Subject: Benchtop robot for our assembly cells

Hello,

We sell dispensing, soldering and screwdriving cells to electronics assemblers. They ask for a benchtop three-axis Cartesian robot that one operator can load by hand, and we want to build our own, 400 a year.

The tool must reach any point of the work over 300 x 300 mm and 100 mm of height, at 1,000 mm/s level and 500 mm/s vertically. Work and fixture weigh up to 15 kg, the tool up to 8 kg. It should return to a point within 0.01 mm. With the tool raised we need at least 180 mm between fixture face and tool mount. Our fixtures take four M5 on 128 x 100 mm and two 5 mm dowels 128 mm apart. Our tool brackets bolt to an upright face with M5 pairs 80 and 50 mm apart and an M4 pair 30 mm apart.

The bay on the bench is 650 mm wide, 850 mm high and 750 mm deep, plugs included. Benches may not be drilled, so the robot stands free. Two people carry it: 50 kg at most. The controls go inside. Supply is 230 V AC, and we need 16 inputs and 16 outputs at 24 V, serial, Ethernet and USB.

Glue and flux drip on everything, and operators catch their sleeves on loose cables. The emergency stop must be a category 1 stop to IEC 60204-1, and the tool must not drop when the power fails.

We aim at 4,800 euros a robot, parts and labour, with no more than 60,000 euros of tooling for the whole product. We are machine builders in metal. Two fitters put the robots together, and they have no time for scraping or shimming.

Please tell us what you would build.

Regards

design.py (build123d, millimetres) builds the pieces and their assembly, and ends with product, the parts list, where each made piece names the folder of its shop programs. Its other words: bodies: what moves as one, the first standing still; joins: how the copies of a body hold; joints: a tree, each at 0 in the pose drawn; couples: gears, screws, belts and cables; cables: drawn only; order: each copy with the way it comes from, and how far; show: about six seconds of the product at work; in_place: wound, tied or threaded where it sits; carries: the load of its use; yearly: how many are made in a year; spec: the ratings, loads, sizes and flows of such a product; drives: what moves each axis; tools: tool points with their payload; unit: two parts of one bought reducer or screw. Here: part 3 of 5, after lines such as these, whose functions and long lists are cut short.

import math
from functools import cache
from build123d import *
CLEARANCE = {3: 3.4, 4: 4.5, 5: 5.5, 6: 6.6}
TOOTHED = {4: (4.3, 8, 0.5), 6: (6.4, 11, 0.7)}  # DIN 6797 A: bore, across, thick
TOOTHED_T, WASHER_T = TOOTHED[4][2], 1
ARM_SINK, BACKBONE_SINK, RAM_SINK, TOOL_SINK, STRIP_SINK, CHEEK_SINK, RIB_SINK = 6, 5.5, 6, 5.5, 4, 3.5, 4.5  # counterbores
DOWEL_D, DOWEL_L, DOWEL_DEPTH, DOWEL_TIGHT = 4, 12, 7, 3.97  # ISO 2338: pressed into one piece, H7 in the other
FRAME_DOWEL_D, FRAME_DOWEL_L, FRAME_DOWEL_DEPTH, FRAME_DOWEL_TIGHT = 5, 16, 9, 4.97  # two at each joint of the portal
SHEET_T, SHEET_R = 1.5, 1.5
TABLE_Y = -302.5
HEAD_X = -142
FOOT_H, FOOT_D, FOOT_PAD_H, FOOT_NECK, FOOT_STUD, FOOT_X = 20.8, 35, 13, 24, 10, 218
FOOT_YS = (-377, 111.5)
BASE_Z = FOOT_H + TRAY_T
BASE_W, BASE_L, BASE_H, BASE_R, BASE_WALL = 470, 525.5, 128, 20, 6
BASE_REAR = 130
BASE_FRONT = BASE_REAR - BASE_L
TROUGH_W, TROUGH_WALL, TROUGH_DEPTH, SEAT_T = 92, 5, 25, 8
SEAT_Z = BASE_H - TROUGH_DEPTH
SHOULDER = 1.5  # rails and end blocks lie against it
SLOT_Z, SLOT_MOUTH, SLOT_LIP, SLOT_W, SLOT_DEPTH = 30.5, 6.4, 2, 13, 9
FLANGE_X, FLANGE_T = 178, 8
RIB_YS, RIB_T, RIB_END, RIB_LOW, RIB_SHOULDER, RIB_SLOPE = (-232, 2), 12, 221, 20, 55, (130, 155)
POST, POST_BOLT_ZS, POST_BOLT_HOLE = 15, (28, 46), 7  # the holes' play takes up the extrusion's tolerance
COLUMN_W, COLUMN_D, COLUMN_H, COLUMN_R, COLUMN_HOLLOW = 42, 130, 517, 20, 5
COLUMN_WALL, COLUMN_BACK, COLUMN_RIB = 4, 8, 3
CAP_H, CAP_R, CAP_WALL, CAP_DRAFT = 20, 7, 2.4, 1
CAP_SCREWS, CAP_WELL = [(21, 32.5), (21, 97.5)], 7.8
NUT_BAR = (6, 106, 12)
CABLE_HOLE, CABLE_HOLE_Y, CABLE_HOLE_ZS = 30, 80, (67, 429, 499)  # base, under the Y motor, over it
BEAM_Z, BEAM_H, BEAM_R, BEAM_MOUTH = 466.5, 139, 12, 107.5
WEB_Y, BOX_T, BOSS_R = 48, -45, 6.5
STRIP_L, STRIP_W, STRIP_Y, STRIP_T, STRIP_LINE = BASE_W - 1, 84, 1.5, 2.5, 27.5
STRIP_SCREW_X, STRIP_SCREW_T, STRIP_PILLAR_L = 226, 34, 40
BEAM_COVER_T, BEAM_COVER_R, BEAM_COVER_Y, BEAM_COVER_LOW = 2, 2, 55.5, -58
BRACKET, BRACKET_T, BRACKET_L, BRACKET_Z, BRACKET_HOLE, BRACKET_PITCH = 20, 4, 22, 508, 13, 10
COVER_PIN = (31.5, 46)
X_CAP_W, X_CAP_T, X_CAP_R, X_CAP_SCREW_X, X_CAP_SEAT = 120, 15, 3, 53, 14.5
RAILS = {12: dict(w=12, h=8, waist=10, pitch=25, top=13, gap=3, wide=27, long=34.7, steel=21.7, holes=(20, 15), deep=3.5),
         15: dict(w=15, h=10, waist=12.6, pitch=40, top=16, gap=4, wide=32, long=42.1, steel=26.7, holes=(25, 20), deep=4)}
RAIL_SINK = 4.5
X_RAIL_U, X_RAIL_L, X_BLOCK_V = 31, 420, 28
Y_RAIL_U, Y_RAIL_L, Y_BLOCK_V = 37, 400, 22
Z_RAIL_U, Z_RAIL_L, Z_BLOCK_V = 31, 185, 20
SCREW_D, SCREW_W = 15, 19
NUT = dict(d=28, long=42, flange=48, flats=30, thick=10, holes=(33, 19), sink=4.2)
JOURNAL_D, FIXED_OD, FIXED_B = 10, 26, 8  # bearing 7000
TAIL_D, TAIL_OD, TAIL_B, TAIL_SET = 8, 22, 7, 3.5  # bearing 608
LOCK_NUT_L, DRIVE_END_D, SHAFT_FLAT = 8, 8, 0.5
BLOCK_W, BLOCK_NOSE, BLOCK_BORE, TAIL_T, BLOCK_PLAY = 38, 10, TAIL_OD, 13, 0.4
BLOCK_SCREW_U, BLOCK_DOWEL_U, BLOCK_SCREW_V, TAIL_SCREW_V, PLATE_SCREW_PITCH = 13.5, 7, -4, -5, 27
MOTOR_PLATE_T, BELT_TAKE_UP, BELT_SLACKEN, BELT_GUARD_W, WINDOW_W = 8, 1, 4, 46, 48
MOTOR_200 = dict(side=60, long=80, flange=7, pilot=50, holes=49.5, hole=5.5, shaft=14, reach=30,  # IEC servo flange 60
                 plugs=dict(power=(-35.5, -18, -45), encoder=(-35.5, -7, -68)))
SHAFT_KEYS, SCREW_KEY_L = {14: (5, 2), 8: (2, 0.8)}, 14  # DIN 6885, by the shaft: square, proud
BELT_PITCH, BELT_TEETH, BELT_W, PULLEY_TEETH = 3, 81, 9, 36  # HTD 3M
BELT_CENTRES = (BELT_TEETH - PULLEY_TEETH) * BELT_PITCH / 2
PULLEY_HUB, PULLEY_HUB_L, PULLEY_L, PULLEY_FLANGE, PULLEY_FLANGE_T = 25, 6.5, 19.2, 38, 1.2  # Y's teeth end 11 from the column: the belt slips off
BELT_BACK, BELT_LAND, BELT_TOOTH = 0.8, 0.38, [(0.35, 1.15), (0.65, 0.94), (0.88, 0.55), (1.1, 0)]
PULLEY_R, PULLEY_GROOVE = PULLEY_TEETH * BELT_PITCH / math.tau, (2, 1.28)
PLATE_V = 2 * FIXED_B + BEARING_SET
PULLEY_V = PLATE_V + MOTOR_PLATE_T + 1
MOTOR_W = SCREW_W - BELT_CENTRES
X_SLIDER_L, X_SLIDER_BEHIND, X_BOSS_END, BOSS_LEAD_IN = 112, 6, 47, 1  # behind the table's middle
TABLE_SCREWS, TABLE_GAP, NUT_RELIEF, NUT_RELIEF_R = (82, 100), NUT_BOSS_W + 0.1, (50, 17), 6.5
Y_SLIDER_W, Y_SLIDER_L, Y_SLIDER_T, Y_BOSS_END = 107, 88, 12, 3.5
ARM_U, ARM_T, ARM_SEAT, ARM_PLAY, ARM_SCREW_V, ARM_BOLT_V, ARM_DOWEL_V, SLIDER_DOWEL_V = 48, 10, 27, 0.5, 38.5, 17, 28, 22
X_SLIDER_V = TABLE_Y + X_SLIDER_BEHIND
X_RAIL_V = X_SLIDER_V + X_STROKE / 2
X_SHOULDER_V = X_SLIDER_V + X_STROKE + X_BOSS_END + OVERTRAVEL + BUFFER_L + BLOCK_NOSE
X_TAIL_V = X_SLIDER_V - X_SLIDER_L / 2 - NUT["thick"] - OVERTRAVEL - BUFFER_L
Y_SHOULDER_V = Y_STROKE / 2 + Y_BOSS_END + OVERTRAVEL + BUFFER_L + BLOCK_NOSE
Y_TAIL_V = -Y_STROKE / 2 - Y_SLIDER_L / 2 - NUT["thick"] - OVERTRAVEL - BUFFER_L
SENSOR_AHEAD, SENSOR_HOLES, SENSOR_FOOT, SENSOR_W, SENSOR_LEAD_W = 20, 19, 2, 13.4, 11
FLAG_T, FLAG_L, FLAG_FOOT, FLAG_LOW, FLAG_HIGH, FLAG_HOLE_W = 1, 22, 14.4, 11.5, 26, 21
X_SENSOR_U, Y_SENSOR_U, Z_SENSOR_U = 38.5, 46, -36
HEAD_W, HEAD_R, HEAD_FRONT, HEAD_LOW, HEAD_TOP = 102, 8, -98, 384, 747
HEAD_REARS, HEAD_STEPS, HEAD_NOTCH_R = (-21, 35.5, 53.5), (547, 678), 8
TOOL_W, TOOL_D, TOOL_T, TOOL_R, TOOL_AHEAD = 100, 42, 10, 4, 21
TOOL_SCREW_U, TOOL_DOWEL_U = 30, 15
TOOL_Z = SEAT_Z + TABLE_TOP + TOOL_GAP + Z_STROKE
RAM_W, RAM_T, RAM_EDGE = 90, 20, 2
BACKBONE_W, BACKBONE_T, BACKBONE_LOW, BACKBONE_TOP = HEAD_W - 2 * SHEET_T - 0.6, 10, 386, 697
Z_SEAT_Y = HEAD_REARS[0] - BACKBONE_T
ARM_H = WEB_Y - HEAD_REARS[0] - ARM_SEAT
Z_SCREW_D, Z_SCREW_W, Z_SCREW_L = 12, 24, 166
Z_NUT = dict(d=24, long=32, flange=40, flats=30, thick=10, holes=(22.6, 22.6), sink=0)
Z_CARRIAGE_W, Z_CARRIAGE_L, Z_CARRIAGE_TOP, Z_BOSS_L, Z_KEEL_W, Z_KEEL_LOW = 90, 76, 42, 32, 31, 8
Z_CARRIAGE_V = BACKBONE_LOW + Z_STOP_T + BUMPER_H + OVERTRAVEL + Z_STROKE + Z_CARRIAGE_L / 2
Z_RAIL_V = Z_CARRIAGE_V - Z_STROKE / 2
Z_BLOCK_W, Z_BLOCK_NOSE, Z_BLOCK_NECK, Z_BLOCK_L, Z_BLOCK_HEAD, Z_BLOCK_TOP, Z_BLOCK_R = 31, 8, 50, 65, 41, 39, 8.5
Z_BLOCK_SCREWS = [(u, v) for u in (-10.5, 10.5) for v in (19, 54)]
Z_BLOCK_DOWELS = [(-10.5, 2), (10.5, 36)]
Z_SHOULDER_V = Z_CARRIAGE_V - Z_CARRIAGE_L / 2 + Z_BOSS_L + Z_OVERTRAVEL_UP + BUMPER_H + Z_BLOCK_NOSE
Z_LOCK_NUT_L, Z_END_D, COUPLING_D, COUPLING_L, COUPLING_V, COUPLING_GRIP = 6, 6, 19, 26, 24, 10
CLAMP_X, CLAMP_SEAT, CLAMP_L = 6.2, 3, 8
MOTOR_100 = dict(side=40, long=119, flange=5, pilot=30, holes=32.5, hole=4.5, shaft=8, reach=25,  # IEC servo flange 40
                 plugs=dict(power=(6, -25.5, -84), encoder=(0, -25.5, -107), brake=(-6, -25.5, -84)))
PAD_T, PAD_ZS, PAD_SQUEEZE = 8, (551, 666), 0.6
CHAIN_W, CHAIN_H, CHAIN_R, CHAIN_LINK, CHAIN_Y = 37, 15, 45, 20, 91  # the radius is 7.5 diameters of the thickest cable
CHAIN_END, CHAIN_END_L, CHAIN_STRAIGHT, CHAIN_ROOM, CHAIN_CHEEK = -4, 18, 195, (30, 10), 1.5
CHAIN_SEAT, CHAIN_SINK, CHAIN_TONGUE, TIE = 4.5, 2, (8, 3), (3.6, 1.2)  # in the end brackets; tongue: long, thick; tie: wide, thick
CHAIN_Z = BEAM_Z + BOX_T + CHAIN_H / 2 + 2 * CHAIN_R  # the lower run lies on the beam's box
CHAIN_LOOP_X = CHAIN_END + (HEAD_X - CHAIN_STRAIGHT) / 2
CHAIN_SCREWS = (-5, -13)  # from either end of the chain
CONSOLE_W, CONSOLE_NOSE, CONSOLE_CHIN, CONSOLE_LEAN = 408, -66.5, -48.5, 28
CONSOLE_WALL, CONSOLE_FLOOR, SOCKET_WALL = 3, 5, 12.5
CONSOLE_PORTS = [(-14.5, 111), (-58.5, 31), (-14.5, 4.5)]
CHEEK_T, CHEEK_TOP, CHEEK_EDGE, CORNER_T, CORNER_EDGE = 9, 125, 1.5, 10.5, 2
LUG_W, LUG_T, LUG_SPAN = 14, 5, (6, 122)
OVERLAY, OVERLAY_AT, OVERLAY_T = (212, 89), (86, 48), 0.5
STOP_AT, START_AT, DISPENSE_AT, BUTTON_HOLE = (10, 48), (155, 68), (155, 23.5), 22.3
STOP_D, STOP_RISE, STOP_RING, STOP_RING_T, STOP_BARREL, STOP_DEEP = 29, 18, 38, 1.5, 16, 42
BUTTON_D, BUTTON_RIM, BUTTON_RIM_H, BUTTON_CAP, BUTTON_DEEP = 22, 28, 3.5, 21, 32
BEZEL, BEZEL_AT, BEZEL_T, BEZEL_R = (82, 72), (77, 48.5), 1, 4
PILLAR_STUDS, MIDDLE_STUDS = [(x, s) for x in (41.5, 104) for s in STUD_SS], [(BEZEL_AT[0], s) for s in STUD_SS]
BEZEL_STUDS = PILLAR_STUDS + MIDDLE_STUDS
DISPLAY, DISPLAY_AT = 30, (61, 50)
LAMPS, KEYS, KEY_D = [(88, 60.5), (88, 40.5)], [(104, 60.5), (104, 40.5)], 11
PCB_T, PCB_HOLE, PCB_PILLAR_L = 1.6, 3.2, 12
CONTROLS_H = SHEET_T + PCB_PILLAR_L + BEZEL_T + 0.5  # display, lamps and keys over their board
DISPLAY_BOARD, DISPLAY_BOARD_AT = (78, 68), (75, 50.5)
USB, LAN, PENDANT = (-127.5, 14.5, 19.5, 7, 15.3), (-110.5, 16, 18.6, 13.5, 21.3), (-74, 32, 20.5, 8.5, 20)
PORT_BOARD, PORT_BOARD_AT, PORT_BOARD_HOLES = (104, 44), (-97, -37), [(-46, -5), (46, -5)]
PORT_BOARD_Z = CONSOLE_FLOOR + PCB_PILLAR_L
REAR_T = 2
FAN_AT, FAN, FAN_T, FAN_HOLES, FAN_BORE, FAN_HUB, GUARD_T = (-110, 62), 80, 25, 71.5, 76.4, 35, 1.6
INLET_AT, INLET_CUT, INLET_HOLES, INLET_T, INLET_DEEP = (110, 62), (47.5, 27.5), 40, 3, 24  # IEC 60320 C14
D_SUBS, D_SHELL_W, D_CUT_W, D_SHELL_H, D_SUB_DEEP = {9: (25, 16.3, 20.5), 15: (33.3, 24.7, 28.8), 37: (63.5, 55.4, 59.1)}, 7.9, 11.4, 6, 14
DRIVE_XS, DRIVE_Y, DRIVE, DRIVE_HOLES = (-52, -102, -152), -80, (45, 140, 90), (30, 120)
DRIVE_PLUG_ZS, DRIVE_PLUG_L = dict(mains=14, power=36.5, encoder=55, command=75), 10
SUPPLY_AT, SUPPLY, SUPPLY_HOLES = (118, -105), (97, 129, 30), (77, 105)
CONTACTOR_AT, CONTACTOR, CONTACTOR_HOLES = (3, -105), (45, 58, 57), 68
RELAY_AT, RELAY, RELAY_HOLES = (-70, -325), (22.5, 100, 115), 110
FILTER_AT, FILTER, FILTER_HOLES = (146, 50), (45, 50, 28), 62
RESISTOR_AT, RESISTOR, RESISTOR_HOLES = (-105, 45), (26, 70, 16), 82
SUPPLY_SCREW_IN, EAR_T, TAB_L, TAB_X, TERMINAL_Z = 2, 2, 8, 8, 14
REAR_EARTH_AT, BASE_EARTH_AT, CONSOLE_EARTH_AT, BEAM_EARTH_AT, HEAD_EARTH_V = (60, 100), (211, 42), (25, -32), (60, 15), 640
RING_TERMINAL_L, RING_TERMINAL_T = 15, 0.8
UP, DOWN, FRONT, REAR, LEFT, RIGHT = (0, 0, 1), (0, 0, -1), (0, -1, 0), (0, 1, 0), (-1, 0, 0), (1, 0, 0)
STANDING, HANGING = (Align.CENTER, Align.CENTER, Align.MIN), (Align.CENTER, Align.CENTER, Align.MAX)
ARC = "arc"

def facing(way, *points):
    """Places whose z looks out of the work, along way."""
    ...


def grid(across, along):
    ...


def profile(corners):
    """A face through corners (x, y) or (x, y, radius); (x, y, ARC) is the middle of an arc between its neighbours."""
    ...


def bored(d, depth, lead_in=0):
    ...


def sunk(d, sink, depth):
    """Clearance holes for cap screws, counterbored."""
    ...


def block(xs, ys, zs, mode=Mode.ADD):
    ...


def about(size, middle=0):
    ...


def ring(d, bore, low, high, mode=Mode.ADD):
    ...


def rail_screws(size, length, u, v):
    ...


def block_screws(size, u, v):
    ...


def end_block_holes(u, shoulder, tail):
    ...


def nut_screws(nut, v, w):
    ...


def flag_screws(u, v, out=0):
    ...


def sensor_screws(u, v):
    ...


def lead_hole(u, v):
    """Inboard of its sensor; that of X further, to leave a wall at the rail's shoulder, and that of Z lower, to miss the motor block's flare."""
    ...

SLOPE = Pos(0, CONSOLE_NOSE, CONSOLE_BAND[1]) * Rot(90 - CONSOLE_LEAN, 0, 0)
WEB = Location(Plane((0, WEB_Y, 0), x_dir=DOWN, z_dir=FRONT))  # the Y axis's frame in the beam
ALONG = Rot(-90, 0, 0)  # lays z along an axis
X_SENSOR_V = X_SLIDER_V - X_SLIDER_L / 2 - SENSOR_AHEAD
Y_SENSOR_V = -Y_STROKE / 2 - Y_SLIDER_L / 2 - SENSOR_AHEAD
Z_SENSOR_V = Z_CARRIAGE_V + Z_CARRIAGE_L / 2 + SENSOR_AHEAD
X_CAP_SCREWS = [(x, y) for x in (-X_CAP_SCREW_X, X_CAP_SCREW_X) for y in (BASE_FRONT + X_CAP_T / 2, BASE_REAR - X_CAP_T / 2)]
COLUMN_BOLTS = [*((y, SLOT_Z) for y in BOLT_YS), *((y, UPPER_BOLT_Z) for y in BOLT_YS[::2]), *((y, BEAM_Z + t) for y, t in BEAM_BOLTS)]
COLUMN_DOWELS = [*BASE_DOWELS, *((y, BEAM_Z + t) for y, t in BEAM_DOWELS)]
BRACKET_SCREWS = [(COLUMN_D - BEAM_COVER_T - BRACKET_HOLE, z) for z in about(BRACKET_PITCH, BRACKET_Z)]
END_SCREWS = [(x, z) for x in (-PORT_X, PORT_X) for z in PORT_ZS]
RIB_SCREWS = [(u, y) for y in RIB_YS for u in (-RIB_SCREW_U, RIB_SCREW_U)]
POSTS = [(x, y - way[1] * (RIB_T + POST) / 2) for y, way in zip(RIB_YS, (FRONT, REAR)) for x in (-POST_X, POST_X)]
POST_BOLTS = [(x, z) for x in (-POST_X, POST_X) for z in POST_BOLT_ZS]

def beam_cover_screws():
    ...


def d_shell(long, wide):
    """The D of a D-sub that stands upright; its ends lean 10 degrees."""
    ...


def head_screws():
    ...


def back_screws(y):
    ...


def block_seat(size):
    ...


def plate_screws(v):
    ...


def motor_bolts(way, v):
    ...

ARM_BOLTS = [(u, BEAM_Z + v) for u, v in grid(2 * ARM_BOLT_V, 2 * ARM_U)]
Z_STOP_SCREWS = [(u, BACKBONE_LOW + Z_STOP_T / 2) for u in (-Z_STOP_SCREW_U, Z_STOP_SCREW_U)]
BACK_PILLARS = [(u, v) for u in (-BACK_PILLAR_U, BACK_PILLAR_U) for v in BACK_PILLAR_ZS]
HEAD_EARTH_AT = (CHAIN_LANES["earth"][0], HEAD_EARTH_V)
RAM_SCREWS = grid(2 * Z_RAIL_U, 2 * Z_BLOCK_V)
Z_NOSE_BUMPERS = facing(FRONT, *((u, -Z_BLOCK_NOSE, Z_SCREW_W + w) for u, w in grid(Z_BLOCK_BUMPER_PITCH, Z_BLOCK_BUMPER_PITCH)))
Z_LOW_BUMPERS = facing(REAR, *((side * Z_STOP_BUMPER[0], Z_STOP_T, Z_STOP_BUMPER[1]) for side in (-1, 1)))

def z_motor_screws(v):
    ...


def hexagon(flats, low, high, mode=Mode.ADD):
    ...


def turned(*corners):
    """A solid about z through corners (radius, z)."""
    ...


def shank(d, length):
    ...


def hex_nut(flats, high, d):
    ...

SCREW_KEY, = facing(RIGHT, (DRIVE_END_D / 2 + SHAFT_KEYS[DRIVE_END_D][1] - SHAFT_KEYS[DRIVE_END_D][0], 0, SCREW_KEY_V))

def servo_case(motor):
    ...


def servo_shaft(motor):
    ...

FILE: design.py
@cache
def make_motor_shaft():
    wide, proud = SHAFT_KEYS[MOTOR_200["shaft"]]
    with BuildPart() as shaft:
        add(servo_shaft(MOTOR_200))
        block((0, MOTOR_200["shaft"] / 2 + proud), about(wide - 0.04), (PULLEY_V - PLATE_V, MOTOR_200["reach"] - 1))
    return shaft.part


@cache
def make_z_motor():
    return servo_case(MOTOR_100)


@cache
def make_z_motor_shaft():
    return servo_shaft(MOTOR_100)


def set_screws(bore, radii):
    """In a pulley's hub: one across the key and, on the screw, one on it."""
    ways = (FRONT, RIGHT) if bore == DRIVE_END_D else (FRONT,)
    return [at for way, r in zip(ways, radii) for at in facing(way, (r * way[0], r * way[1], PULLEY_HUB_L / 2))]


@cache
def make_pulley(bore):
    """The screw's has its flange at the hub, the motor's at the far end, so that the belt slides on between them."""
    tips, (wide, deep), (key, proud) = PULLEY_R - BELT_LAND, PULLEY_GROOVE, SHAFT_KEYS[bore]
    flange = PULLEY_HUB_L if bore == DRIVE_END_D else PULLEY_L - PULLEY_FLANGE_T
    with BuildPart() as pulley:
        with BuildSketch(Plane.XY.offset(PULLEY_HUB_L)):
            Circle(tips)
            with PolarLocations(tips, PULLEY_TEETH):
                SlotOverall(2 * deep, wide, mode=Mode.SUBTRACT)
        extrude(amount=PULLEY_L - PULLEY_HUB_L - PULLEY_FLANGE_T)
        ring(PULLEY_HUB, 0, 0, PULLEY_HUB_L)
        ring(PULLEY_FLANGE, 0, flange, flange + PULLEY_FLANGE_T)
        ring(bore, 0, 0, PULLEY_L, Mode.SUBTRACT)
        block((0, bore / 2 + proud + 0.2), about(key), (0, PULLEY_L), Mode.SUBTRACT)
        with Locations(set_screws(bore, [PULLEY_HUB / 2] * 2)):
            bored(4, PULLEY_HUB / 2)
    return pulley.part


def on_belt(s, out):
    """The point s along the belt's pitch line and out beyond it; the second pulley lies along y."""
    half = BELT_TEETH * BELT_PITCH / 2
    back, s = divmod(s % (2 * half), half)
    turn = max(s - BELT_CENTRES, 0) / PULLEY_R
    x, y = (PULLEY_R + out) * math.cos(turn), min(s, BELT_CENTRES) + (PULLEY_R + out) * math.sin(turn)
    return (-x, BELT_CENTRES - y) if back else (x, y)


@cache
def make_belt():
    tooth = [(-s, deep) for s, deep in BELT_TOOTH[::-1]] + BELT_TOOTH
    with BuildPart() as belt:
        with BuildSketch():
            with Locations((0, BELT_CENTRES / 2)):
                SlotCenterToCenter(BELT_CENTRES, 2 * (PULLEY_R + BELT_BACK), rotation=90)
            Polygon(*(on_belt(k * BELT_PITCH + s, -BELT_LAND - deep) for k in range(BELT_TEETH) for s, deep in tooth), align=None, mode=Mode.SUBTRACT)
        extrude(amount=BELT_W / 2, both=True)
    return belt.part


def clamp_screws(out):
    return facing(FRONT, *((CLAMP_X, -out, z) for z in about(COUPLING_L - CLAMP_L, COUPLING_L / 2)))


@cache
def make_coupling():
    with BuildPart() as coupling:
        ring(COUPLING_D, Z_END_D, 0, COUPLING_L)
        ring(MOTOR_100["shaft"], 0, COUPLING_L / 2, COUPLING_L, Mode.SUBTRACT)
        for z in about(5, COUPLING_L / 2):  # the disc packs
            ring(COUPLING_D, COUPLING_D - 6, z - 0.6, z + 0.6, Mode.SUBTRACT)
        block((0, COUPLING_D), about(0.8), (0, COUPLING_L), Mode.SUBTRACT)
        with Locations(clamp_screws(COUPLING_D / 2)):
            bored(4.8, COUPLING_D / 2 - CLAMP_SEAT)
            bored(2.8, COUPLING_D / 2)
            bored(2.5, COUPLING_D)
    return coupling.part


@cache
def make_sensor():
    with BuildPart() as sensor:
        block(about(SENSOR_W), about(SENSOR_HOLES + 6.4), (0, SENSOR_FOOT))
        block(about(SENSOR_W), about(7), (0, FLAG_LOW + 6))
        block(about(5), about(7), (FLAG_LOW - 3.5, FLAG_HIGH), Mode.SUBTRACT)
        with Locations([(u, v, SENSOR_FOOT) for u, v in sensor_screws(0, 0)]):
            bored(PCB_HOLE, SENSOR_FOOT)
    return sensor.part


def chain_band(wide, high):
    with BuildPart() as band:
        with BuildSketch(Plane.XZ):
            top, low = CHAIN_LOOP_X + 4, CHAIN_END
            side = lambda r, a, b: [(a, r), (CHAIN_LOOP_X, r), (CHAIN_LOOP_X - abs(r), 0, ARC), (CHAIN_LOOP_X, -r), (b, -r)]
            add(profile(side(CHAIN_R + high / 2, top, low) + side(high / 2 - CHAIN_R, low, top)))
        extrude(amount=wide / 2, both=True)
    return band.part


def chain_screws(z):
    return [Pos(CHAIN_END + at, 0, z) for at in CHAIN_SCREWS]


def chain_seat(side):
    """The thick floor of an end bracket, and the tongue that the cables are tied to; side: 1 above, -1 below."""
    face = CHAIN_R + CHAIN_H / 2 - CHAIN_SEAT
    block((CHAIN_END - CHAIN_END_L, CHAIN_END), about(CHAIN_W), (side * face, side * (face + CHAIN_SEAT)))
    block((CHAIN_END, CHAIN_END + CHAIN_TONGUE[0]), about(CHAIN_ROOM[0]), (side * face, side * (face + CHAIN_TONGUE[1])))

@cache
def make_cable_tie():
    (wide, thick), low = TIE, CHAIN_H / 2 - CHAIN_SEAT
    inside = about(CHAIN_ROOM[0]), (-low, low + CHAIN_TONGUE[1])
    with BuildPart() as tie:
        block(about(wide), *((a - thick, b + thick) for a, b in inside))
        fillet(tie.edges().filter_by(Axis.X), 2 * thick)
        block(about(wide + 2), about(6.4), (-low, -low - 4.6))
        block(about(wide), *inside, Mode.SUBTRACT)
    return tie.part


@cache
def make_chain():
    runs = [(x, -CHAIN_R) for x in range(CHAIN_END - CHAIN_END_L - CHAIN_LINK // 2, int(CHAIN_LOOP_X), -CHAIN_LINK)]
    links = [Pos(x, 0, z) for x, z in runs] + [Pos(CHAIN_LOOP_X, 0, 0) * Rot(0, turn, 0) * Pos(0, 0, -CHAIN_R) for turn in range(15, 180, round(math.degrees(CHAIN_LINK / CHAIN_R)))]
    with BuildPart() as chain:
        add(chain_band(CHAIN_W, CHAIN_H))
        add(chain_band(*CHAIN_ROOM), mode=Mode.SUBTRACT)
        with Locations(links):
            Box(CHAIN_LINK / 2, CHAIN_ROOM[0], CHAIN_H + 2, mode=Mode.SUBTRACT)
            with Locations(facing(FRONT, (0, -CHAIN_W / 2, 0)) + facing(REAR, (0, CHAIN_W / 2, 0))):
                bored(6, 1)
        block((CHAIN_END - CHAIN_END_L, CHAIN_END), about(CHAIN_ROOM[0]), (-CHAIN_R, 0), Mode.SUBTRACT)
        chain_seat(-1)
        with Locations(chain_screws(CHAIN_SEAT - CHAIN_R - CHAIN_H / 2)):
            sunk(3, CHAIN_SINK, CHAIN_SEAT)
    return chain.part


@cache
def make_chain_end():
    """The moving end: its cheeks take the last link between them."""
    top, roof, link = CHAIN_R + CHAIN_H / 2, CHAIN_R + CHAIN_ROOM[1] / 2, CHAIN_LOOP_X - HEAD_X
    with BuildPart() as end:
        block((link - CHAIN_H / 3, CHAIN_END), about(CHAIN_W + 2 * CHAIN_CHEEK), about(CHAIN_H, CHAIN_R))
        block((link - CHAIN_H, CHAIN_END), about(CHAIN_W + 0.2), (0, roof), Mode.SUBTRACT)
        block((link - CHAIN_H, CHAIN_END - CHAIN_END_L), about(CHAIN_W + 0.2), (0, top), Mode.SUBTRACT)
        chain_seat(1)
        with Locations(chain_screws(top)):
            bored(3, CHAIN_SEAT)
    return end.part


# ---------------------------------------------------------------- bought: controls and sockets

@cache
def make_stop_body():
    r = BUTTON_D / 2
    return turned((0, -STOP_BARREL), (r, -STOP_BARREL), (r, 0), (STOP_RING / 2, 0), (STOP_RING / 2, STOP_RING_T, 0.5), (r, STOP_RING_T), (r, 6), (0, 6))


@cache
def make_stop_head():
    return turned((0, 6), (STOP_D / 2, 6, 0.5), (STOP_D / 2, STOP_RISE - 1, 1.5), (STOP_D / 4, STOP_RISE - 0.25, ARC), (0, STOP_RISE))


@cache
def make_stop_contacts():
    with BuildPart() as contacts:
        block(about(STOP_D), about(STOP_D), (-STOP_BARREL, -STOP_BARREL - 6))
        fillet(contacts.edges().filter_by(Axis.Z), 2)
        block(about(20), about(STOP_D + 6), (-STOP_BARREL - 6, -STOP_DEEP))
        with Locations(facing(DOWN, *((x, y, -STOP_DEEP) for x, y in grid(10, 25)))):
            bored(6, 3)
    return contacts.part


@cache
def make_button():
    r, cap = BUTTON_D / 2, BUTTON_CAP / 2
    return turned((0, -BUTTON_DEEP), (r - 2, -BUTTON_DEEP), (r - 2, -20), (r, -20), (r, 0), (BUTTON_RIM / 2, 0), (BUTTON_RIM / 2, BUTTON_RIM_H, 2), (cap, BUTTON_RIM_H), (cap, 1), (0, 1))


@cache
def make_button_cap():
    return turned((0, 1), (BUTTON_CAP / 2, 1), (BUTTON_CAP / 2, BUTTON_RIM_H + 0.3, 0.5), (0, BUTTON_RIM_H + 0.3))


@cache
def make_panel_nut():
    return hex_nut(26, 3, BUTTON_D)


@cache
def make_display():
    with BuildPart() as display:
        with BuildSketch():
            RectangleRounded(DISPLAY, DISPLAY, 2)
        extrude(amount=CONTROLS_H)
        chamfer(display.faces().sort_by(Axis.Z)[-1].edges(), 0.5)
    return display.part


@cache
def make_lamp():
    return turned((0, 0), (2.4, 0), (2.4, CONTROLS_H - 4), (1.5, CONTROLS_H - 4), (1.5, CONTROLS_H, 1.2), (0, CONTROLS_H))


@cache
def make_key():
    with BuildPart() as key:
        block(about(12), about(12), (0, 4))
        add(turned((0, 4), (3, 4), (3, 8), (KEY_D / 2, 8), (KEY_D / 2, CONTROLS_H + 0.5, 0.8), (0, CONTROLS_H + 0.5)))
    return key.part


def socket_shell(size):
    """From its face at y = 0 rearward; it stands on the port board at z = 0."""
    _, wide, low, high, deep = size
    lift = low - PORT_BOARD_Z - PCB_T
    block(about(wide), (0, deep), (lift, lift + high))
    block(about(wide), (PORT_BOARD_AT[1] - PORT_BOARD[1] / 2 - CONSOLE_NOSE + 2, deep), (0, lift + high))
    return lift + high / 2


@cache
def make_usb_socket():
    with BuildPart() as socket:
        middle = socket_shell(USB)
        block(about(12.5), (0, 9), about(5.1, middle), Mode.SUBTRACT)  # USB A
        block(about(11.1), (0.5, 9), (middle + 0.2, middle + 2))
    return socket.part


@cache
def make_lan_socket():
    with BuildPart() as socket:
        middle = socket_shell(LAN)
        for wide, low in ((11.9, -2), (6.1, -4), (4, -5.5)):  # RJ45
            block(about(wide), (0, 15), (middle + low, middle + 4.8), Mode.SUBTRACT)
    return socket.part


@cache
def make_pendant_socket():
    with BuildPart() as socket:
        middle = socket_shell(PENDANT)
        block(about(20), (0, 6), about(6, middle), Mode.SUBTRACT)
        block(about(15), (0.5, 6), about(2.4, middle))
        with Locations(facing(FRONT, *((x, 0, middle) for x in about(27)))):
            bored(2.6, 6)
    return socket.part


@cache
def make_d_sub(ways):
    holes, long, _ = D_SUBS[ways]
    shell = lambda more, z: d_shell(long + more, D_SHELL_W + more).moved(Pos(0, 0, z))
    with BuildPart() as socket:
        with BuildSketch():
            RectangleRounded(12.5, holes + 6, 1)
            with Locations([(0, y) for y in about(holes)]):
                Circle(1.5, mode=Mode.SUBTRACT)
        extrude(amount=-4)
        extrude(shell(0, 0), D_SHELL_H, dir=UP)
        extrude(shell(2, -4), D_SUB_DEEP - 4, dir=DOWN)
        extrude(shell(-1.6, D_SHELL_H), 1, dir=DOWN, mode=Mode.SUBTRACT)
    return socket.part


@cache
def make_jack_screw():
    high = D_SHELL_H - REAR_T  # level with the shell, so that the plug goes home
    with BuildPart() as screw:
        hexagon(4.8, 0, high)
        add(turned(*shank(3, REAR_T + 4), (1.5, 0), (0, 0)))
        with Locations((0, 0, high)):
            bored(2.8, high - 0.5)
    return screw.part


@cache
def make_inlet():
    """IEC 60320 C14 with its fuse drawer, and the switch toward +x."""
    long, wide = INLET_CUT
    with BuildPart() as inlet:
        with BuildSketch():
            RectangleRounded(long + 4, wide + 3.5, 2)
            SlotOverall(INLET_HOLES + 10, 10, rotation=90)
        extrude(amount=INLET_T)
        with BuildSketch():
            RectangleRounded(long - 0.4, wide - 0.4, 2.3)
        extrude(amount=-INLET_DEEP)
        with BuildSketch(Plane.XY.offset(INLET_T)):
            Polygon((-21.8, -12.3), (-10.2, -12.3), (-5.2, -7.3), (-5.2, 7.3), (-10.2, 12.3), (-21.8, 12.3), align=None)
        extrude(amount=-16.5, mode=Mode.SUBTRACT)
        with Locations([(x, y, INLET_T - 16.5) for x, y in ((-15.5, -7), (-15.5, 7), (-11.5, 0))]):
            Box(4, 2, 15, align=STANDING)
        with Locations([(x, y, -INLET_DEEP) for x, y in ((-11.5, 0), (14, -2), (14, 2))]):
            Box(4.8, 0.8, TAB_L, align=HANGING)
        block(about(8), about(24), (INLET_T, INLET_T + 0.6))
        with BuildSketch(Plane.YZ.offset(7.5)):  # the rocker
            Polygon((-9, INLET_T), (9, INLET_T), (9, INLET_T + 0.3), (0, INLET_T + 0.6), (-9, INLET_T + 2.5), align=None)
        extrude(amount=13)
        with Locations([(0, y, INLET_T) for y in about(INLET_HOLES)]):
            CounterSinkHole(CLEARANCE[3] / 2, 3.36, counter_sink_angle=90)
    return inlet.part


# ---------------------------------------------------------------- bought: power and cooling

@cache
def make_fan():
    with BuildPart() as fan:
        with BuildSketch():
            RectangleRounded(FAN, FAN, 4)
            Circle(FAN_BORE / 2, mode=Mode.SUBTRACT)
            with Locations(grid(FAN_HOLES, FAN_HOLES)):
                Circle(2.15, mode=Mode.SUBTRACT)
        extrude(amount=FAN_T)
        with BuildSketch():
            Circle(FAN_HUB / 2)
            Rectangle(FAN - 2, 3)
            Rectangle(3, FAN - 2)
        extrude(amount=3)
    return fan.part


@cache
def make_fan_rotor():
    with BuildPart() as rotor:
        ring(FAN_HUB, 0, 3, FAN_T - 1)
        with Locations((0, 0, FAN_T / 2 + 1.5)):
            with PolarLocations(FAN_BORE / 2 - 13, 7):
                Box(21, 24, 1, rotation=(45, 0, 0))
    return rotor.part


@cache
def make_fan_guard():
    with BuildPart() as guard:
        with BuildSketch():
            for d in range(int(FAN_BORE), 10, -14):
                Circle(d / 2)
                Circle(d / 2 - GUARD_T, mode=Mode.SUBTRACT)
            for turn in (45, -45):
                Rectangle(FAN_HOLES * math.sqrt(2), GUARD_T, rotation=turn)
            with Locations(grid(FAN_HOLES, FAN_HOLES)):
                Circle(4)
                Circle(CLEARANCE[4] / 2, mode=Mode.SUBTRACT)
        extrude(amount=GUARD_T)
    return guard.part


@cache
def make_drive():
    wide, long, high = DRIVE
    with BuildPart() as drive:
        Box(*DRIVE, align=STANDING)
        with Locations([(wide / 2, 0, z) for z in range(15, high, 7)]):  # heat sink
            Box(20, long, 4.5, mode=Mode.SUBTRACT)
        with Locations([(0, -long / 2, z) for z in DRIVE_PLUG_ZS.values()]):
            Box(24, DRIVE_PLUG_L, 11, align=(Align.CENTER, Align.MAX, Align.CENTER))
        with Locations(facing(DOWN, *((x, y, 0) for x, y in grid(*DRIVE_HOLES)))):
            bored(4, 8)
    return drive.part


@cache
def make_supply():
    wide, long, high = SUPPLY
    with BuildPart() as supply:
        Box(*SUPPLY, align=STANDING)
        block(about(wide), (long / 2 - 17, long / 2), (6, high), Mode.SUBTRACT)
        block((-22, wide / 2 - 2), (long / 2 - 17, long / 2), (0, high - 6))  # covered terminals
        with Locations((0, -8.5, high)):
            with GridLocations(12, 1, 7, 1):
                Box(4, long - 40, 4, mode=Mode.SUBTRACT)
        with Locations(facing(DOWN, *((x, y, 0) for x, y in grid(*SUPPLY_HOLES)))):
            bored(3, 5)
    return supply.part


def eared(size, holes):
    Box(*size, align=STANDING)
    block(about(16), about(holes + 10), (0, EAR_T))
    with Locations([(0, y, EAR_T) for y in about(holes)]):
        bored(CLEARANCE[4], EAR_T)


@cache
def make_contactor():
    wide, long, high = CONTACTOR
    with BuildPart() as contactor:
        eared(CONTACTOR, CONTACTOR_HOLES)
        for side in (-1, 1):
            block(about(wide), (side * (long / 2 - 14), side * long / 2), (high - 7, high), Mode.SUBTRACT)
        with Locations([(x, y, high - 7) for x in (-17, -8.5, 0, 8.5, 17) for y in about(long - 14)]):
            bored(6, 2)
    return contactor.part


@cache
def make_relay():
    wide, long, high = RELAY
    with BuildPart() as relay:
        eared(RELAY, RELAY_HOLES)
        for side in (-1, 1):  # terminals in two tiers at each end
            for inset, low in ((10, high - 30), (20, high - 15)):
                block(about(wide), (side * (long / 2 - inset), side * long / 2), (low, high), Mode.SUBTRACT)
    return relay.part


@cache
def make_filter():
    with BuildPart() as case:
        eared(FILTER, FILTER_HOLES)
        for x in (-TAB_X, TAB_X):
            block(about(6.3, x), about(FILTER[1] + 2 * TAB_L), about(0.8, TERMINAL_Z))
    return case.part


@cache
def make_resistor():
    with BuildPart() as resistor:
        eared(RESISTOR, RESISTOR_HOLES)
        with Locations([(x, 0, RESISTOR[2]) for x in (-8, -4, 0, 4, 8)]):
            Box(2, RESISTOR[1], 4, mode=Mode.SUBTRACT)
    return resistor.part


@cache
def make_ring_terminal():
    with BuildPart() as terminal:
        block(about(4), (0, -9), (0, RING_TERMINAL_T))
        ring(8, 0, 0, RING_TERMINAL_T)
        ring(4.3, 0, 0, RING_TERMINAL_T, Mode.SUBTRACT)
        block(about(5), (-7, -RING_TERMINAL_L), (0, 5))
    return terminal.part


# ---------------------------------------------------------------- where every copy stands

FRAME = Pos(0, 0, BASE_Z)
BEAM = FRAME * Pos(0, 0, BEAM_Z)
HEAD = FRAME * Pos(HEAD_X, 0, HEAD_LOW)
CONSOLE = FRAME * Pos(0, BASE_FRONT, 0)
PANEL = CONSOLE * SLOPE
CHAIN = FRAME * Pos(0, CHAIN_Y, CHAIN_Z - CHAIN_R)
X_AXIS = FRAME * Pos(0, 0, SEAT_Z)
Y_AXIS = BEAM * WEB
Z_AXIS = FRAME * Location(Plane((HEAD_X, Z_SEAT_Y, 0), x_dir=RIGHT, z_dir=FRONT))
HERE, OVER, ROUND = Location(), Rot(180, 0, 0), Rot(0, 0, 180)

PLACES, FITTED, BODIES = {}, {}, {"frame": []}


def fit(name, piece, frame, places=(HERE,), body="frame"):
    """Lists copies of a piece with their places and their body, under the name that the order of assembly calls them by."""
    fitted = FITTED.setdefault(name, {})
    for place in places:
        PLACES.setdefault(piece, []).append(frame * place)
        copy = f"{piece}-{len(PLACES[piece])}"
        fitted[copy] = frame * place
        BODIES.setdefault(body, []).append(copy)


def level(points, z, way=UP):
    return facing(way, *((x, y, z) for x, y in points))


def fit_pins(name, frame, places, body="frame", pieces=("Dowel", "Diamond pin")):
    """A round dowel, and a diamond pin whose lands lie across their line."""
    dowel, pin = places
    fit(name, pieces[0], frame, [dowel], body)
    fit(name, pieces[1], frame, [Location(Plane(pin.position, x_dir=pin.position - dowel.position, z_dir=Plane(pin).z_dir))], body)


def fit_guides(axis, frame, size, rail, block_v, at, fixed, moving):
    """Rails (u, length, middle) with their four blocks about v = at, and the screws of both."""
    u, length, middle = rail
    name = axis.upper()
    fit(f"{axis} rails", f"{name} rail", frame, [Pos(side, middle) for side in (-u, u)], fixed)
    fit(f"{axis} rail screws", "Screw M3x10" if size == 12 else "Screw M3x12", frame, level(rail_screws(size, length, u, middle), RAILS[size]["h"] - RAIL_SINK), fixed)
    for k, v in enumerate((-block_v, block_v)):
        fit(f"{axis} blocks {k}", f"{name} guide block", frame, [Pos(side, at + v) for side in (-u, u)], moving)
    fit(f"{axis} block screws", "Screw M3x10", frame * Pos(0, at), level(block_screws(size, u, block_v), block_seat(size)), moving)


def fit_earth(name, frame, place, turns, fastener, body="frame", bare=False):
    """A toothed washer that bites through the anodising, unless the seat is bare; a ring terminal at each of turns, a toothed washer, and the nut or screw."""
    seat, under = frame * place[0], 0 if bare else TOOTHED_T
    stack = under + len(turns) * RING_TERMINAL_T
    fit(f"{name} seat", "Toothed washer", seat, [] if bare else [HERE], body)
    fit(f"{name} rings", "Ring terminal", seat, [Pos(0, 0, under + k * RING_TERMINAL_T) * Rot(0, 0, turn) for k, turn in enumerate(turns)], body)
    fit(f"{name} washer", "Toothed washer", seat, [Pos(0, 0, stack)], body)
    fit(f"{name} fastener", fastener, seat, [Pos(0, 0, stack + TOOTHED_T)], body)


def fit_cover_screws(name, frame, places, body="frame"):
    """Their toothed washers bite through the cover's finish, and so earth it."""
    fit(f"{name} washers", "Toothed washer", frame, places, body)
    fit(f"{name} screws", "Button screw M4x8", frame, [place * Pos(0, 0, TOOTHED_T) for place in places], body)


def fit_sensor(axis, frame, u, v, end, fixed, moving, wall=SEAT_T):
    fit(f"{axis} lead bush", "Lead bush", frame, level([lead_hole(u, v)], -wall, DOWN), fixed)
    fit(f"{axis} sensor", "Home sensor", frame, [Pos(u, v)], fixed)
    fit(f"{axis} sensor screws", "Button screw M3x8", frame, level(sensor_screws(u, v), SENSOR_FOOT), fixed)
    fit(f"{axis} flag", "Sensor flag", frame, [Pos(u, end) * (HERE if u > 0 else ROUND)], moving)
    fit(f"{axis} flag screws", "Button screw M3x6", frame, flag_screws(u, end, FLAG_T), moving)


def fit_bearing(name, piece, frame, z, fixed, turning):
    fit(name, f"{piece} outer ring", frame, [Pos(0, 0, z)], fixed)
    fit(name, f"{piece} inner ring", frame, [Pos(0, 0, z)], turning)


def fit_drive(axis, frame, shoulder, tail, end, moving, motor_turn):
    """Ball screw, end blocks, motor and belt of X or Y; end is the slider's face for the nut."""
    screw, rotor, name = f"{axis} screw", f"{axis} motor", axis.upper()
    top, low = frame * Pos(0, shoulder), frame * Pos(0, tail)
    spindle, motor = top * Pos(0, 0, SCREW_W) * ALONG, top * Pos(0, PLATE_V, MOTOR_W) * ALONG
    keyed, shaft, seat = spindle * Rot(0, 0, -90), motor * Rot(0, 0, 180 / PULLEY_TEETH), tail - shoulder - TAIL_SET - TAIL_B
    fit(f"{axis} ball screw", f"{name} ball screw", keyed, body=screw)
    fit(f"{axis} ball screw", f"{name} ball nut", spindle, [Pos(0, 0, end - shoulder)], moving)
    fit(f"{axis} nut screws", "Screw M4x12", frame, nut_screws(NUT, end - NUT["thick"] + NUT["sink"], SCREW_W), moving)
    for block_name, piece, at, face, dowel_v in (("bearing", "Bearing block", top, facing(FRONT, (0, -BLOCK_NOSE, SCREW_W)), BLOCK_SCREW_V),
                                                 ("tail", "Tail block", low, facing(REAR, (0, 0, SCREW_W)), TAIL_SCREW_V)):
        fit(f"{axis} {block_name} block", piece, at)
        fit(f"{axis} {block_name} buffer", "Buffer", at, face)
        fit(f"{axis} {block_name} dowels", "Dowel", at, level([(u, dowel_v) for u in (-BLOCK_DOWEL_U, BLOCK_DOWEL_U)], DOWEL_L / 2, DOWN))
    fit(f"{axis} end screws", "Screw M5x16", frame, level(end_block_holes(BLOCK_SCREW_U, shoulder, tail), -SEAT_T, DOWN))
    for k in range(2):
        fit_bearing(f"{axis} bearing {k}", "Bearing 7000", spindle, k * FIXED_B, "frame", screw)
    fit_bearing(f"{axis} tail bearing", "Bearing 608", spindle, seat, "frame", screw)
    fit(f"{axis} circlip", "Circlip", spindle, [Pos(0, 0, seat - 0.8)], screw)
    fit(f"{axis} lock nut", "Lock nut M10", spindle, [Pos(0, 0, 2 * FIXED_B)], screw)
    fit(f"{axis} plate ring", "Plate ring", spindle, [Pos(0, 0, 2 * FIXED_B)])
    fit(f"{axis} motor plate", "Motor plate", top, [Pos(0, PLATE_V)])
    fit(f"{axis} guard", "Belt guard", top, [Pos(0, PLATE_V + MOTOR_PLATE_T)])
    fit(f"{axis} plate screws", "Screw M4x16", top, plate_screws(PLATE_V + MOTOR_PLATE_T + SHEET_T))
    fit(f"{axis} motor", "Servo motor", motor, [motor_turn])
    fit(f"{axis} motor", "Servo motor shaft", shaft, body=rotor)
    fit(f"{axis} motor washers", "Washer M5", top, motor_bolts(REAR, PLATE_V + MOTOR_PLATE_T))
    fit(f"{axis} motor bolts", "Bolt M5x25", top, motor_bolts(REAR, PLATE_V + MOTOR_PLATE_T + WASHER_T))
    fit(f"{axis} motor nuts", "Nyloc nut M5", top, motor_bolts(FRONT, PLATE_V - MOTOR_200["flange"]))
    fit(f"{axis} key", "Parallel key", keyed, [SCREW_KEY], screw)
    for hub, body, piece, bore, tips, lengths in (
            (keyed * Pos(0, 0, PULLEY_V), screw, "Screw pulley", DRIVE_END_D, (-SHAFT_FLAT, SHAFT_KEYS[DRIVE_END_D][1]), (8, 5)),
            (shaft * Pos(0, 0, PULLEY_V - PLATE_V), rotor, "Motor pulley", MOTOR_200["shaft"], (0,), (5,))):
        fit(f"{body} pulley", piece, hub, body=body)
        for place, length in zip(set_screws(bore, [bore / 2 + tip for tip in tips]), lengths):
            fit(f"{body} set screws", f"Set screw M4x{length}", hub, [place * Pos(0, 0, length)], body)
    fit(f"{axis} belt", "Belt", spindle, [Pos(0, 0, PULLEY_V + (PULLEY_HUB_L + PULLEY_L) / 2)])
    return motor * motor_turn


# Base and X axis
fit("base", "Base housing", FRAME)
for side, way, y in zip(("front", "rear"), (FRONT, REAR), RIB_YS):
    feet = [at for at in POSTS if abs(at[1] - y) < RIB_T + POST]
    fit(f"{side} rib", "Cross rib", FRAME, [Pos(0, y)])
    fit(f"{side} rib screws", "Screw M4x12", FRAME, level([at for at in RIB_SCREWS if at[1] == y], SEAT_Z - RIB_SINK))
    fit(f"{side} posts", "Rib post", FRAME, level(feet, 0))
    fit(f"{side} post screws", "Screw M5x16", FRAME, level(feet, 0, DOWN))
    for name, piece, out in (("washers", "Washer M5", 0), ("bolts", "Screw M5x25", WASHER_T)):
        fit(f"{side} post {name}", piece, FRAME, facing(way, *((x, y + way[1] * (RIB_T / 2 + out), z) for x, z in POST_BOLTS)))
fit("feet", "Foot", FRAME, [Pos(x, y) for x in (-FOOT_X, FOOT_X) for y in FOOT_YS])
fit("base earth screw", "Button screw M4x16", FRAME, level([BASE_EARTH_AT], 0, DOWN))
fit_earth("base earth", FRAME, level([BASE_EARTH_AT], FLANGE_T), (0, 180), "Nut M4")
fit_guides("x", X_AXIS, 12, (X_RAIL_U, X_RAIL_L, X_RAIL_V), X_BLOCK_V, X_SLIDER_V, "frame", "table")
fit_sensor("x", X_AXIS, X_SENSOR_U, X_SENSOR_V, X_SLIDER_V - X_SLIDER_L / 2, "frame", "table")
X_MOTOR = fit_drive("x", X_AXIS, X_SHOULDER_V, X_TAIL_V, X_SLIDER_V - X_SLIDER_L / 2, "table", ROUND)
fit("x slider", "X slider", X_AXIS, [Pos(0, X_SLIDER_V)], "table")
fit("table", "Table", X_AXIS, [Pos(0, TABLE_Y)], "table")
fit("table screws", "Screw M4x20", X_AXIS * Pos(0, X_SLIDER_V), level(grid(*TABLE_SCREWS), RAILS[12]["top"], DOWN), "table")
fit("x cover", "X cover", X_AXIS, [Pos(0, BASE_REAR - BASE_L / 2)])
for end, cap in (("front", FRAME * Pos(0, BASE_FRONT, BASE_H)), ("rear", FRAME * Pos(0, BASE_REAR, BASE_H) * ROUND)):
    fit(f"{end} cap", "X cap", cap)
    fit(f"{end} cap pins", "Dowel", cap, facing(REAR, *((u, X_CAP_T - DOWEL_DEPTH, COVER_PIN[1] - TROUGH_DEPTH) for u in about(2 * COVER_PIN[0]))))
fit("x cap screws", "Screw M3x20", FRAME, level(X_CAP_SCREWS, BASE_H + X_CAP_SEAT))

# Columns and beam
for way, hand, cap, bracket in ((LEFT, "left", Pos(0, COLUMN_D) * ROUND, OVER), (RIGHT, "right", HERE, ROUND)):
    side = way[0]
    post = FRAME * Pos(side * BASE_W / 2, 0)
    bolts = facing(way, *((side * COLUMN_BACK, y, z) for y, z in COLUMN_BOLTS))
    dowels = facing(way, *((-side * FRAME_DOWEL_DEPTH, y, z) for y, z in COLUMN_DOWELS))
    fit("nut bars", "Nut bar", post, [Pos(-side * (SLOT_LIP + NUT_BAR[0] / 2), COLUMN_D / 2, SLOT_Z)])
    for name, pair in (("base dowels", dowels[:2]), ("beam dowels", dowels[2:])):
        fit_pins(name, post, pair, pieces=("Frame dowel", "Frame diamond pin"))
    fit(f"{hand} column", f"{hand.title()} column", post)
    fit(f"{hand} column washer", "Toothed washer M6", post, [bolts[3]])  # earths the column
    fit(f"{hand} base bolts", "Screw M6x16", post, bolts[:3])
    fit(f"{hand} base bolts", "Screw M6x20", post, [bolts[3] * Pos(0, 0, TOOTHED[6][2]), bolts[4]])
    fit(f"{hand} beam bolts", "Screw M6x20", post, bolts[5:])
    fit("column caps", "Column cap", post, [Pos(0, 0, COLUMN_H) * cap])
    fit("column cap screws", "Screw M4x12", post * Pos(0, 0, COLUMN_H) * cap, level(CAP_SCREWS, CAP_WALL))
    fit(f"{hand} column plate", "Column plate", post, [Pos(0, 0, -SHEET_T) * cap])
    fit(f"{hand} plate screws", "Button screw M4x8", post * cap, level(CAP_SCREWS, -SHEET_T, DOWN))
    fit(f"{hand} bracket", "Cover bracket", post, [Pos(0, COLUMN_D - BEAM_COVER_T, BRACKET_Z) * bracket])
    fit(f"{hand} bracket screws", "Screw M4x10", post, facing(RIGHT if side < 0 else LEFT, *((-side * BRACKET_T, y, z) for y, z in BRACKET_SCREWS)))
fit("cable bushes", "Cable bush", FRAME, facing(RIGHT, *((BASE_W / 2 + COLUMN_BACK, CABLE_HOLE_Y, z) for z in CABLE_HOLE_ZS)))
fit("beam", "Beam", BEAM)
fit_earth("beam earth", BEAM, facing(REAR, (BEAM_EARTH_AT[0], WEB_Y + SEAT_T, BEAM_EARTH_AT[1])), (90, -90), "Button screw M4x8")
fit("strip", "Beam strip", BEAM, [Pos(0, STRIP_Y)])
fit("strip pillars", "Strip pillar", Y_AXIS, level(grid(2 * STRIP_SCREW_T, 2 * STRIP_SCREW_X), 0))
fit("strip screws", "Screw M3x8", Y_AXIS, level(grid(2 * STRIP_SCREW_T, 2 * STRIP_SCREW_X), WEB_Y - STRIP_Y - STRIP_SINK))
fit("beam cover", "Beam cover", BEAM)
fit_cover_screws("beam cover", BEAM, beam_cover_screws())
fit("chain", "Cable chain", CHAIN)
fit("chain foot screws", "Button screw M3x8", CHAIN, chain_screws(CHAIN_SEAT - CHAIN_SINK - CHAIN_R - CHAIN_H / 2))
fit("chain", "Chain end", CHAIN * Pos(HEAD_X, 0), body="head")
fit("chain head screws", "Button screw M3x6", CHAIN * Pos(HEAD_X, 0), chain_screws(CHAIN_R + CHAIN_H / 2 + SHEET_T), "head")
fit("ties", "Cable tie", CHAIN, [Pos(CHAIN_END + CHAIN_TONGUE[0] / 2, 0, -CHAIN_R) * OVER])
fit("ties", "Cable tie", CHAIN, [Pos(HEAD_X + CHAIN_END + CHAIN_TONGUE[0] / 2, 0, CHAIN_R)], "head")

# Y axis
fit_guides("y", Y_AXIS, 15, (Y_RAIL_U, Y_RAIL_L, 0), Y_BLOCK_V, HEAD_X, "frame", "head")
fit_sensor("y", Y_AXIS, Y_SENSOR_U, Y_SENSOR_V, HEAD_X - Y_SLIDER_L / 2, "frame", "head")
Y_MOTOR = fit_drive("y", Y_AXIS, Y_SHOULDER_V, Y_TAIL_V, HEAD_X - Y_SLIDER_L / 2, "head", HERE)
fit("y slider", "Y slider", Y_AXIS, [Pos(0, HEAD_X)], "head")
for u in (-ARM_U, ARM_U):
    arm = Y_AXIS * Pos(u, HEAD_X, ARM_SEAT)
    fit("arms", "Y arm", arm, body="head")
    fit("arm screws", "Screw M4x45", arm, level([(0, v) for v in (-ARM_SCREW_V, 0, ARM_SCREW_V)], ARM_H - ARM_SINK), "head")
    fit_pins("slider dowels", arm, level([(0, v) for v in (-SLIDER_DOWEL_V, SLIDER_DOWEL_V)], -DOWEL_DEPTH), "head")
fit_pins("arm dowels", Y_AXIS * Pos(-ARM_U, HEAD_X, ARM_SEAT), level([(0, v) for v in (-ARM_DOWEL_V, ARM_DOWEL_V)], ARM_H - DOWEL_DEPTH), "head")

# Z axis
Z_TOP, Z_CARRIAGE = Z_AXIS * Pos(0, Z_SHOULDER_V), Z_AXIS * Pos(0, Z_CARRIAGE_V)
Z_SPINDLE, Z_MOTOR = Z_TOP * Pos(0, 0, Z_SCREW_W) * ALONG, Z_TOP * Pos(0, Z_BLOCK_L, Z_SCREW_W) * ALONG * OVER
TOOL = FRAME * Pos(HEAD_X, Z_SEAT_Y - Z_CARRIAGE_TOP - RAM_T / 2, TOOL_Z)
fit("backbone", "Backbone", Z_AXIS, body="head")
fit("backbone bolts", "Screw M5x16", Z_AXIS, level(ARM_BOLTS, SHOULDER - BACKBONE_SINK), "head")
fit_guides("z", Z_AXIS, 12, (Z_RAIL_U, Z_RAIL_L, Z_RAIL_V), Z_BLOCK_V, Z_CARRIAGE_V, "head", "ram")

fit_sensor("z", Z_AXIS, Z_SENSOR_U, Z_SENSOR_V, Z_CARRIAGE_V + Z_CARRIAGE_L / 2, "head", "ram", BACKBONE_T)
fit_earth("head earth", Z_AXIS, level([HEAD_EARTH_AT], -BACKBONE_T, DOWN), (0,), "Button screw M4x8", "head")
fit("z stop", "Z stop", Z_AXIS, [Pos(0, BACKBONE_LOW)], "head")
fit("z low bumper", "Low bumper", Z_AXIS * Pos(0, BACKBONE_LOW), Z_LOW_BUMPERS, "head")
fit("z stop screws", "Screw M4x20", Z_AXIS, level(Z_STOP_SCREWS, -BACKBONE_T, DOWN), "head")
fit("z ball screw", "Z ball screw", Z_SPINDLE, body="z screw")
fit("z ball screw", "Z ball nut", Z_CARRIAGE, [Pos(0, -Z_CARRIAGE_L / 2, Z_SCREW_W) * ALONG], "ram")
fit("z carriage", "Z carriage", Z_CARRIAGE, body="ram")
fit("z nut screws", "Screw M4x16", Z_CARRIAGE, nut_screws(Z_NUT, -Z_CARRIAGE_L / 2 - Z_NUT["thick"], Z_SCREW_W), "ram")
fit("z motor block", "Z motor block", Z_TOP, body="head")
fit("z nose bumper", "Bumper", Z_TOP, Z_NOSE_BUMPERS, "head")
fit_pins("z block dowels", Z_TOP, level(Z_BLOCK_DOWELS, SHOULDER + DOWEL_DEPTH, DOWN), "head")
fit("z motor block screws", "Screw M4x20", Z_TOP, level(Z_BLOCK_SCREWS, -BACKBONE_T, DOWN), "head")
for k in range(2):
    fit_bearing(f"z bearing {k}", "Bearing 708", Z_SPINDLE, k * TAIL_B, "head", "z screw")
fit("z lock nut", "Lock nut M8", Z_SPINDLE, [Pos(0, 0, 2 * TAIL_B)], "z screw")
fit("bearing ring", "Bearing ring", Z_SPINDLE, [Pos(0, 0, 2 * TAIL_B)], "head")
fit("coupling", "Coupling", Z_SPINDLE, [Pos(0, 0, COUPLING_V)], "z screw")
fit("clamp screws", "Screw M2.5x8", Z_SPINDLE * Pos(0, 0, COUPLING_V), clamp_screws(CLAMP_SEAT), "z screw")
fit("z motor", "Brake motor", Z_MOTOR, body="head")
fit("z motor", "Brake motor shaft", Z_MOTOR, body="z screw")
fit("z motor screws", "Screw M4x12", Z_TOP, z_motor_screws(Z_BLOCK_L + MOTOR_100["flange"]), "head")
fit("ram", "Ram", Z_AXIS, [Pos(0, TOOL_Z + TOOL_T, Z_CARRIAGE_TOP)], "ram")
fit_pins("ram dowels", Z_CARRIAGE, level([(u, 0) for u in (-Z_RAIL_U, Z_RAIL_U)], Z_CARRIAGE_TOP - DOWEL_DEPTH), "ram")
fit("ram screws", "Screw M5x25", Z_CARRIAGE, level(RAM_SCREWS, Z_CARRIAGE_TOP + RAM_T - RAM_SINK), "ram")
fit("tool plate", "Tool plate", TOOL, body="ram")
fit_pins("tool dowels", TOOL, level([(u, 0) for u in (-TOOL_DOWEL_U, TOOL_DOWEL_U)], TOOL_T + DOWEL_DEPTH, DOWN), "ram")
fit("tool screws", "Screw M5x16", TOOL, level([(u, 0) for u in (-TOOL_SCREW_U, TOOL_SCREW_U)], TOOL_SINK, DOWN), "ram")

# Head covers
fit("back pillars", "Back pillar", Z_AXIS, level(BACK_PILLARS, -BACKBONE_T, DOWN), "head")
fit("head back", "Head back", HEAD, body="head")
fit("back washers", "Toothed washer", HEAD, back_screws(HEAD_REARS[1]), "head")
fit("duct pillars", "Duct pillar", HEAD, back_screws(HEAD_REARS[1] + TOOTHED_T), "head")
fit("pads", "Cable pad", HEAD, [Pos(0, 0, z - HEAD_LOW) for z in PAD_ZS], "head")
fit("duct", "Cable duct", HEAD, body="head")
fit_cover_screws("duct", HEAD, back_screws(HEAD_REARS[2]), "head")
fit("head cover", "Head cover", HEAD, body="head")
fit("head wing", "Head wing", HEAD, [Pos(-HEAD_W / 2, 0)], "head")
fit("head top", "Head top", HEAD, [Pos(0, 0, HEAD_TOP - HEAD_LOW - SHEET_T)], "head")
fit_cover_screws("head", HEAD, head_screws(), "head")

# Console
DISPLAY_SEAT = -SHEET_T - PCB_PILLAR_L
PORTS = CONSOLE * Pos(*PORT_BOARD_AT, 0)
fit("console", "Console", CONSOLE)
fit("console earth screw", "Button screw M4x12", CONSOLE, level([CONSOLE_EARTH_AT], 0, DOWN))
fit_earth("console earth", CONSOLE, level([CONSOLE_EARTH_AT], CONSOLE_FLOOR), (-90,), "Nut M4")
for way, piece in ((LEFT, "Left corner cap"), (RIGHT, "Right corner cap")):
    fit("corner caps", piece, CONSOLE, [Pos(way[0] * CONSOLE_W / 2, 0)])
    fit("console screws", "Screw M3x12", CONSOLE, facing(way, *((way[0] * (CONSOLE_W / 2 + CHEEK_T - CHEEK_SINK), y, z) for y, z in CONSOLE_PORTS)))
fit("corner screws", "Button screw M4x12", CONSOLE, facing(FRONT, *((x, -LUG_T, z) for x, z in END_SCREWS)))
fit("front panel", "Front panel", PANEL, [Pos(0, 0, -SHEET_T)])
fit("overlay", "Overlay", PANEL)
fit("bezel", "Display bezel", PANEL)
fit("bezel studs", "Bezel stud", PANEL, level(BEZEL_STUDS, BEZEL_T, DOWN))
fit("bezel nuts", "Nyloc nut M3", PANEL, level(MIDDLE_STUDS, -SHEET_T, DOWN))
fit("display pillars", "Board pillar", PANEL, level(PILLAR_STUDS, -SHEET_T, DOWN))
fit("display board", "Display board", PANEL, [Pos(*DISPLAY_BOARD_AT, DISPLAY_SEAT - PCB_T)])
fit("display screws", "Button screw M3x6", PANEL, level(PILLAR_STUDS, DISPLAY_SEAT - PCB_T, DOWN))
for piece, points in (("Display", [DISPLAY_AT]), ("Lamp", LAMPS), ("Key", KEYS)):
    fit("display parts", piece, PANEL, level(points, DISPLAY_SEAT))
for name, piece, at in (("stop", "Stop body", STOP_AT), ("stop", "Stop head", STOP_AT), ("stop contacts", "Stop contacts", STOP_AT), ("start", "Start button", START_AT),
                        ("start", "Start cap", START_AT), ("dispense", "Dispense button", DISPENSE_AT), ("dispense", "Dispense cap", DISPENSE_AT)):
    fit(name, piece, PANEL, [Pos(*at, OVERLAY_T)])
fit("panel nuts", "Panel nut", PANEL, level([STOP_AT, START_AT, DISPENSE_AT], -SHEET_T - CONSOLE_WALL, DOWN))
fit("port board", "Port board", PORTS, [Pos(0, 0, PORT_BOARD_Z)])
fit("port pillars", "Board pillar", PORTS, level(PORT_BOARD_HOLES, PORT_BOARD_Z, DOWN))
fit("port board screws", "Button screw M3x6", PORTS, level(PORT_BOARD_HOLES, PORT_BOARD_Z + PCB_T))
fit("port floor screws", "Button screw M3x10", PORTS, level(PORT_BOARD_HOLES, 0, DOWN))
for piece, size in (("USB socket", USB), ("LAN socket", LAN), ("Pendant socket", PENDANT)):
    fit("sockets", piece, CONSOLE, [Pos(size[0], CONSOLE_NOSE, PORT_BOARD_Z + PCB_T)])


# Rear panel
def on_rear(points, out, way=REAR):
    return facing(way, *((x, BASE_REAR + out, z) for x, z in points))


FAN_SCREWS = [(FAN_AT[0] + x, FAN_AT[1] + z) for x, z in grid(FAN_HOLES, FAN_HOLES)]
INLET_SCREWS = [(INLET_AT[0], z) for z in about(INLET_HOLES, INLET_AT[1])]
fit("rear panel", "Rear panel", FRAME, [Pos(0, BASE_REAR)])
fit("rear screws", "Button screw M4x10", FRAME, on_rear(END_SCREWS, REAR_T))
fit("fan", "Fan", FRAME, on_rear([FAN_AT], 0, FRONT))
fit("fan", "Fan rotor", FRAME, on_rear([FAN_AT], 0, FRONT))
fit("fan guard", "Fan guard", FRAME, on_rear([FAN_AT], REAR_T))
fit("fan screws", "Button screw M4x35", FRAME, on_rear(FAN_SCREWS, REAR_T + GUARD_T))
fit("fan nuts", "Nyloc nut M4", FRAME, on_rear(FAN_SCREWS, -FAN_T, FRONT))
fit("inlet", "Mains inlet", FRAME, on_rear([INLET_AT], REAR_T))
fit("inlet screws", "Inlet screw", FRAME, on_rear(INLET_SCREWS, REAR_T + INLET_T))
fit("inlet nuts", "Nyloc nut M3", FRAME, on_rear(INLET_SCREWS, 0, FRONT))
fit("rear stud", "Earth stud", FRAME, on_rear([REAR_EARTH_AT], REAR_T, FRONT))
fit_earth("rear earth", FRAME, on_rear([REAR_EARTH_AT], 0, FRONT), (0,), "Nut M4", bare=True)  # masked from the powder
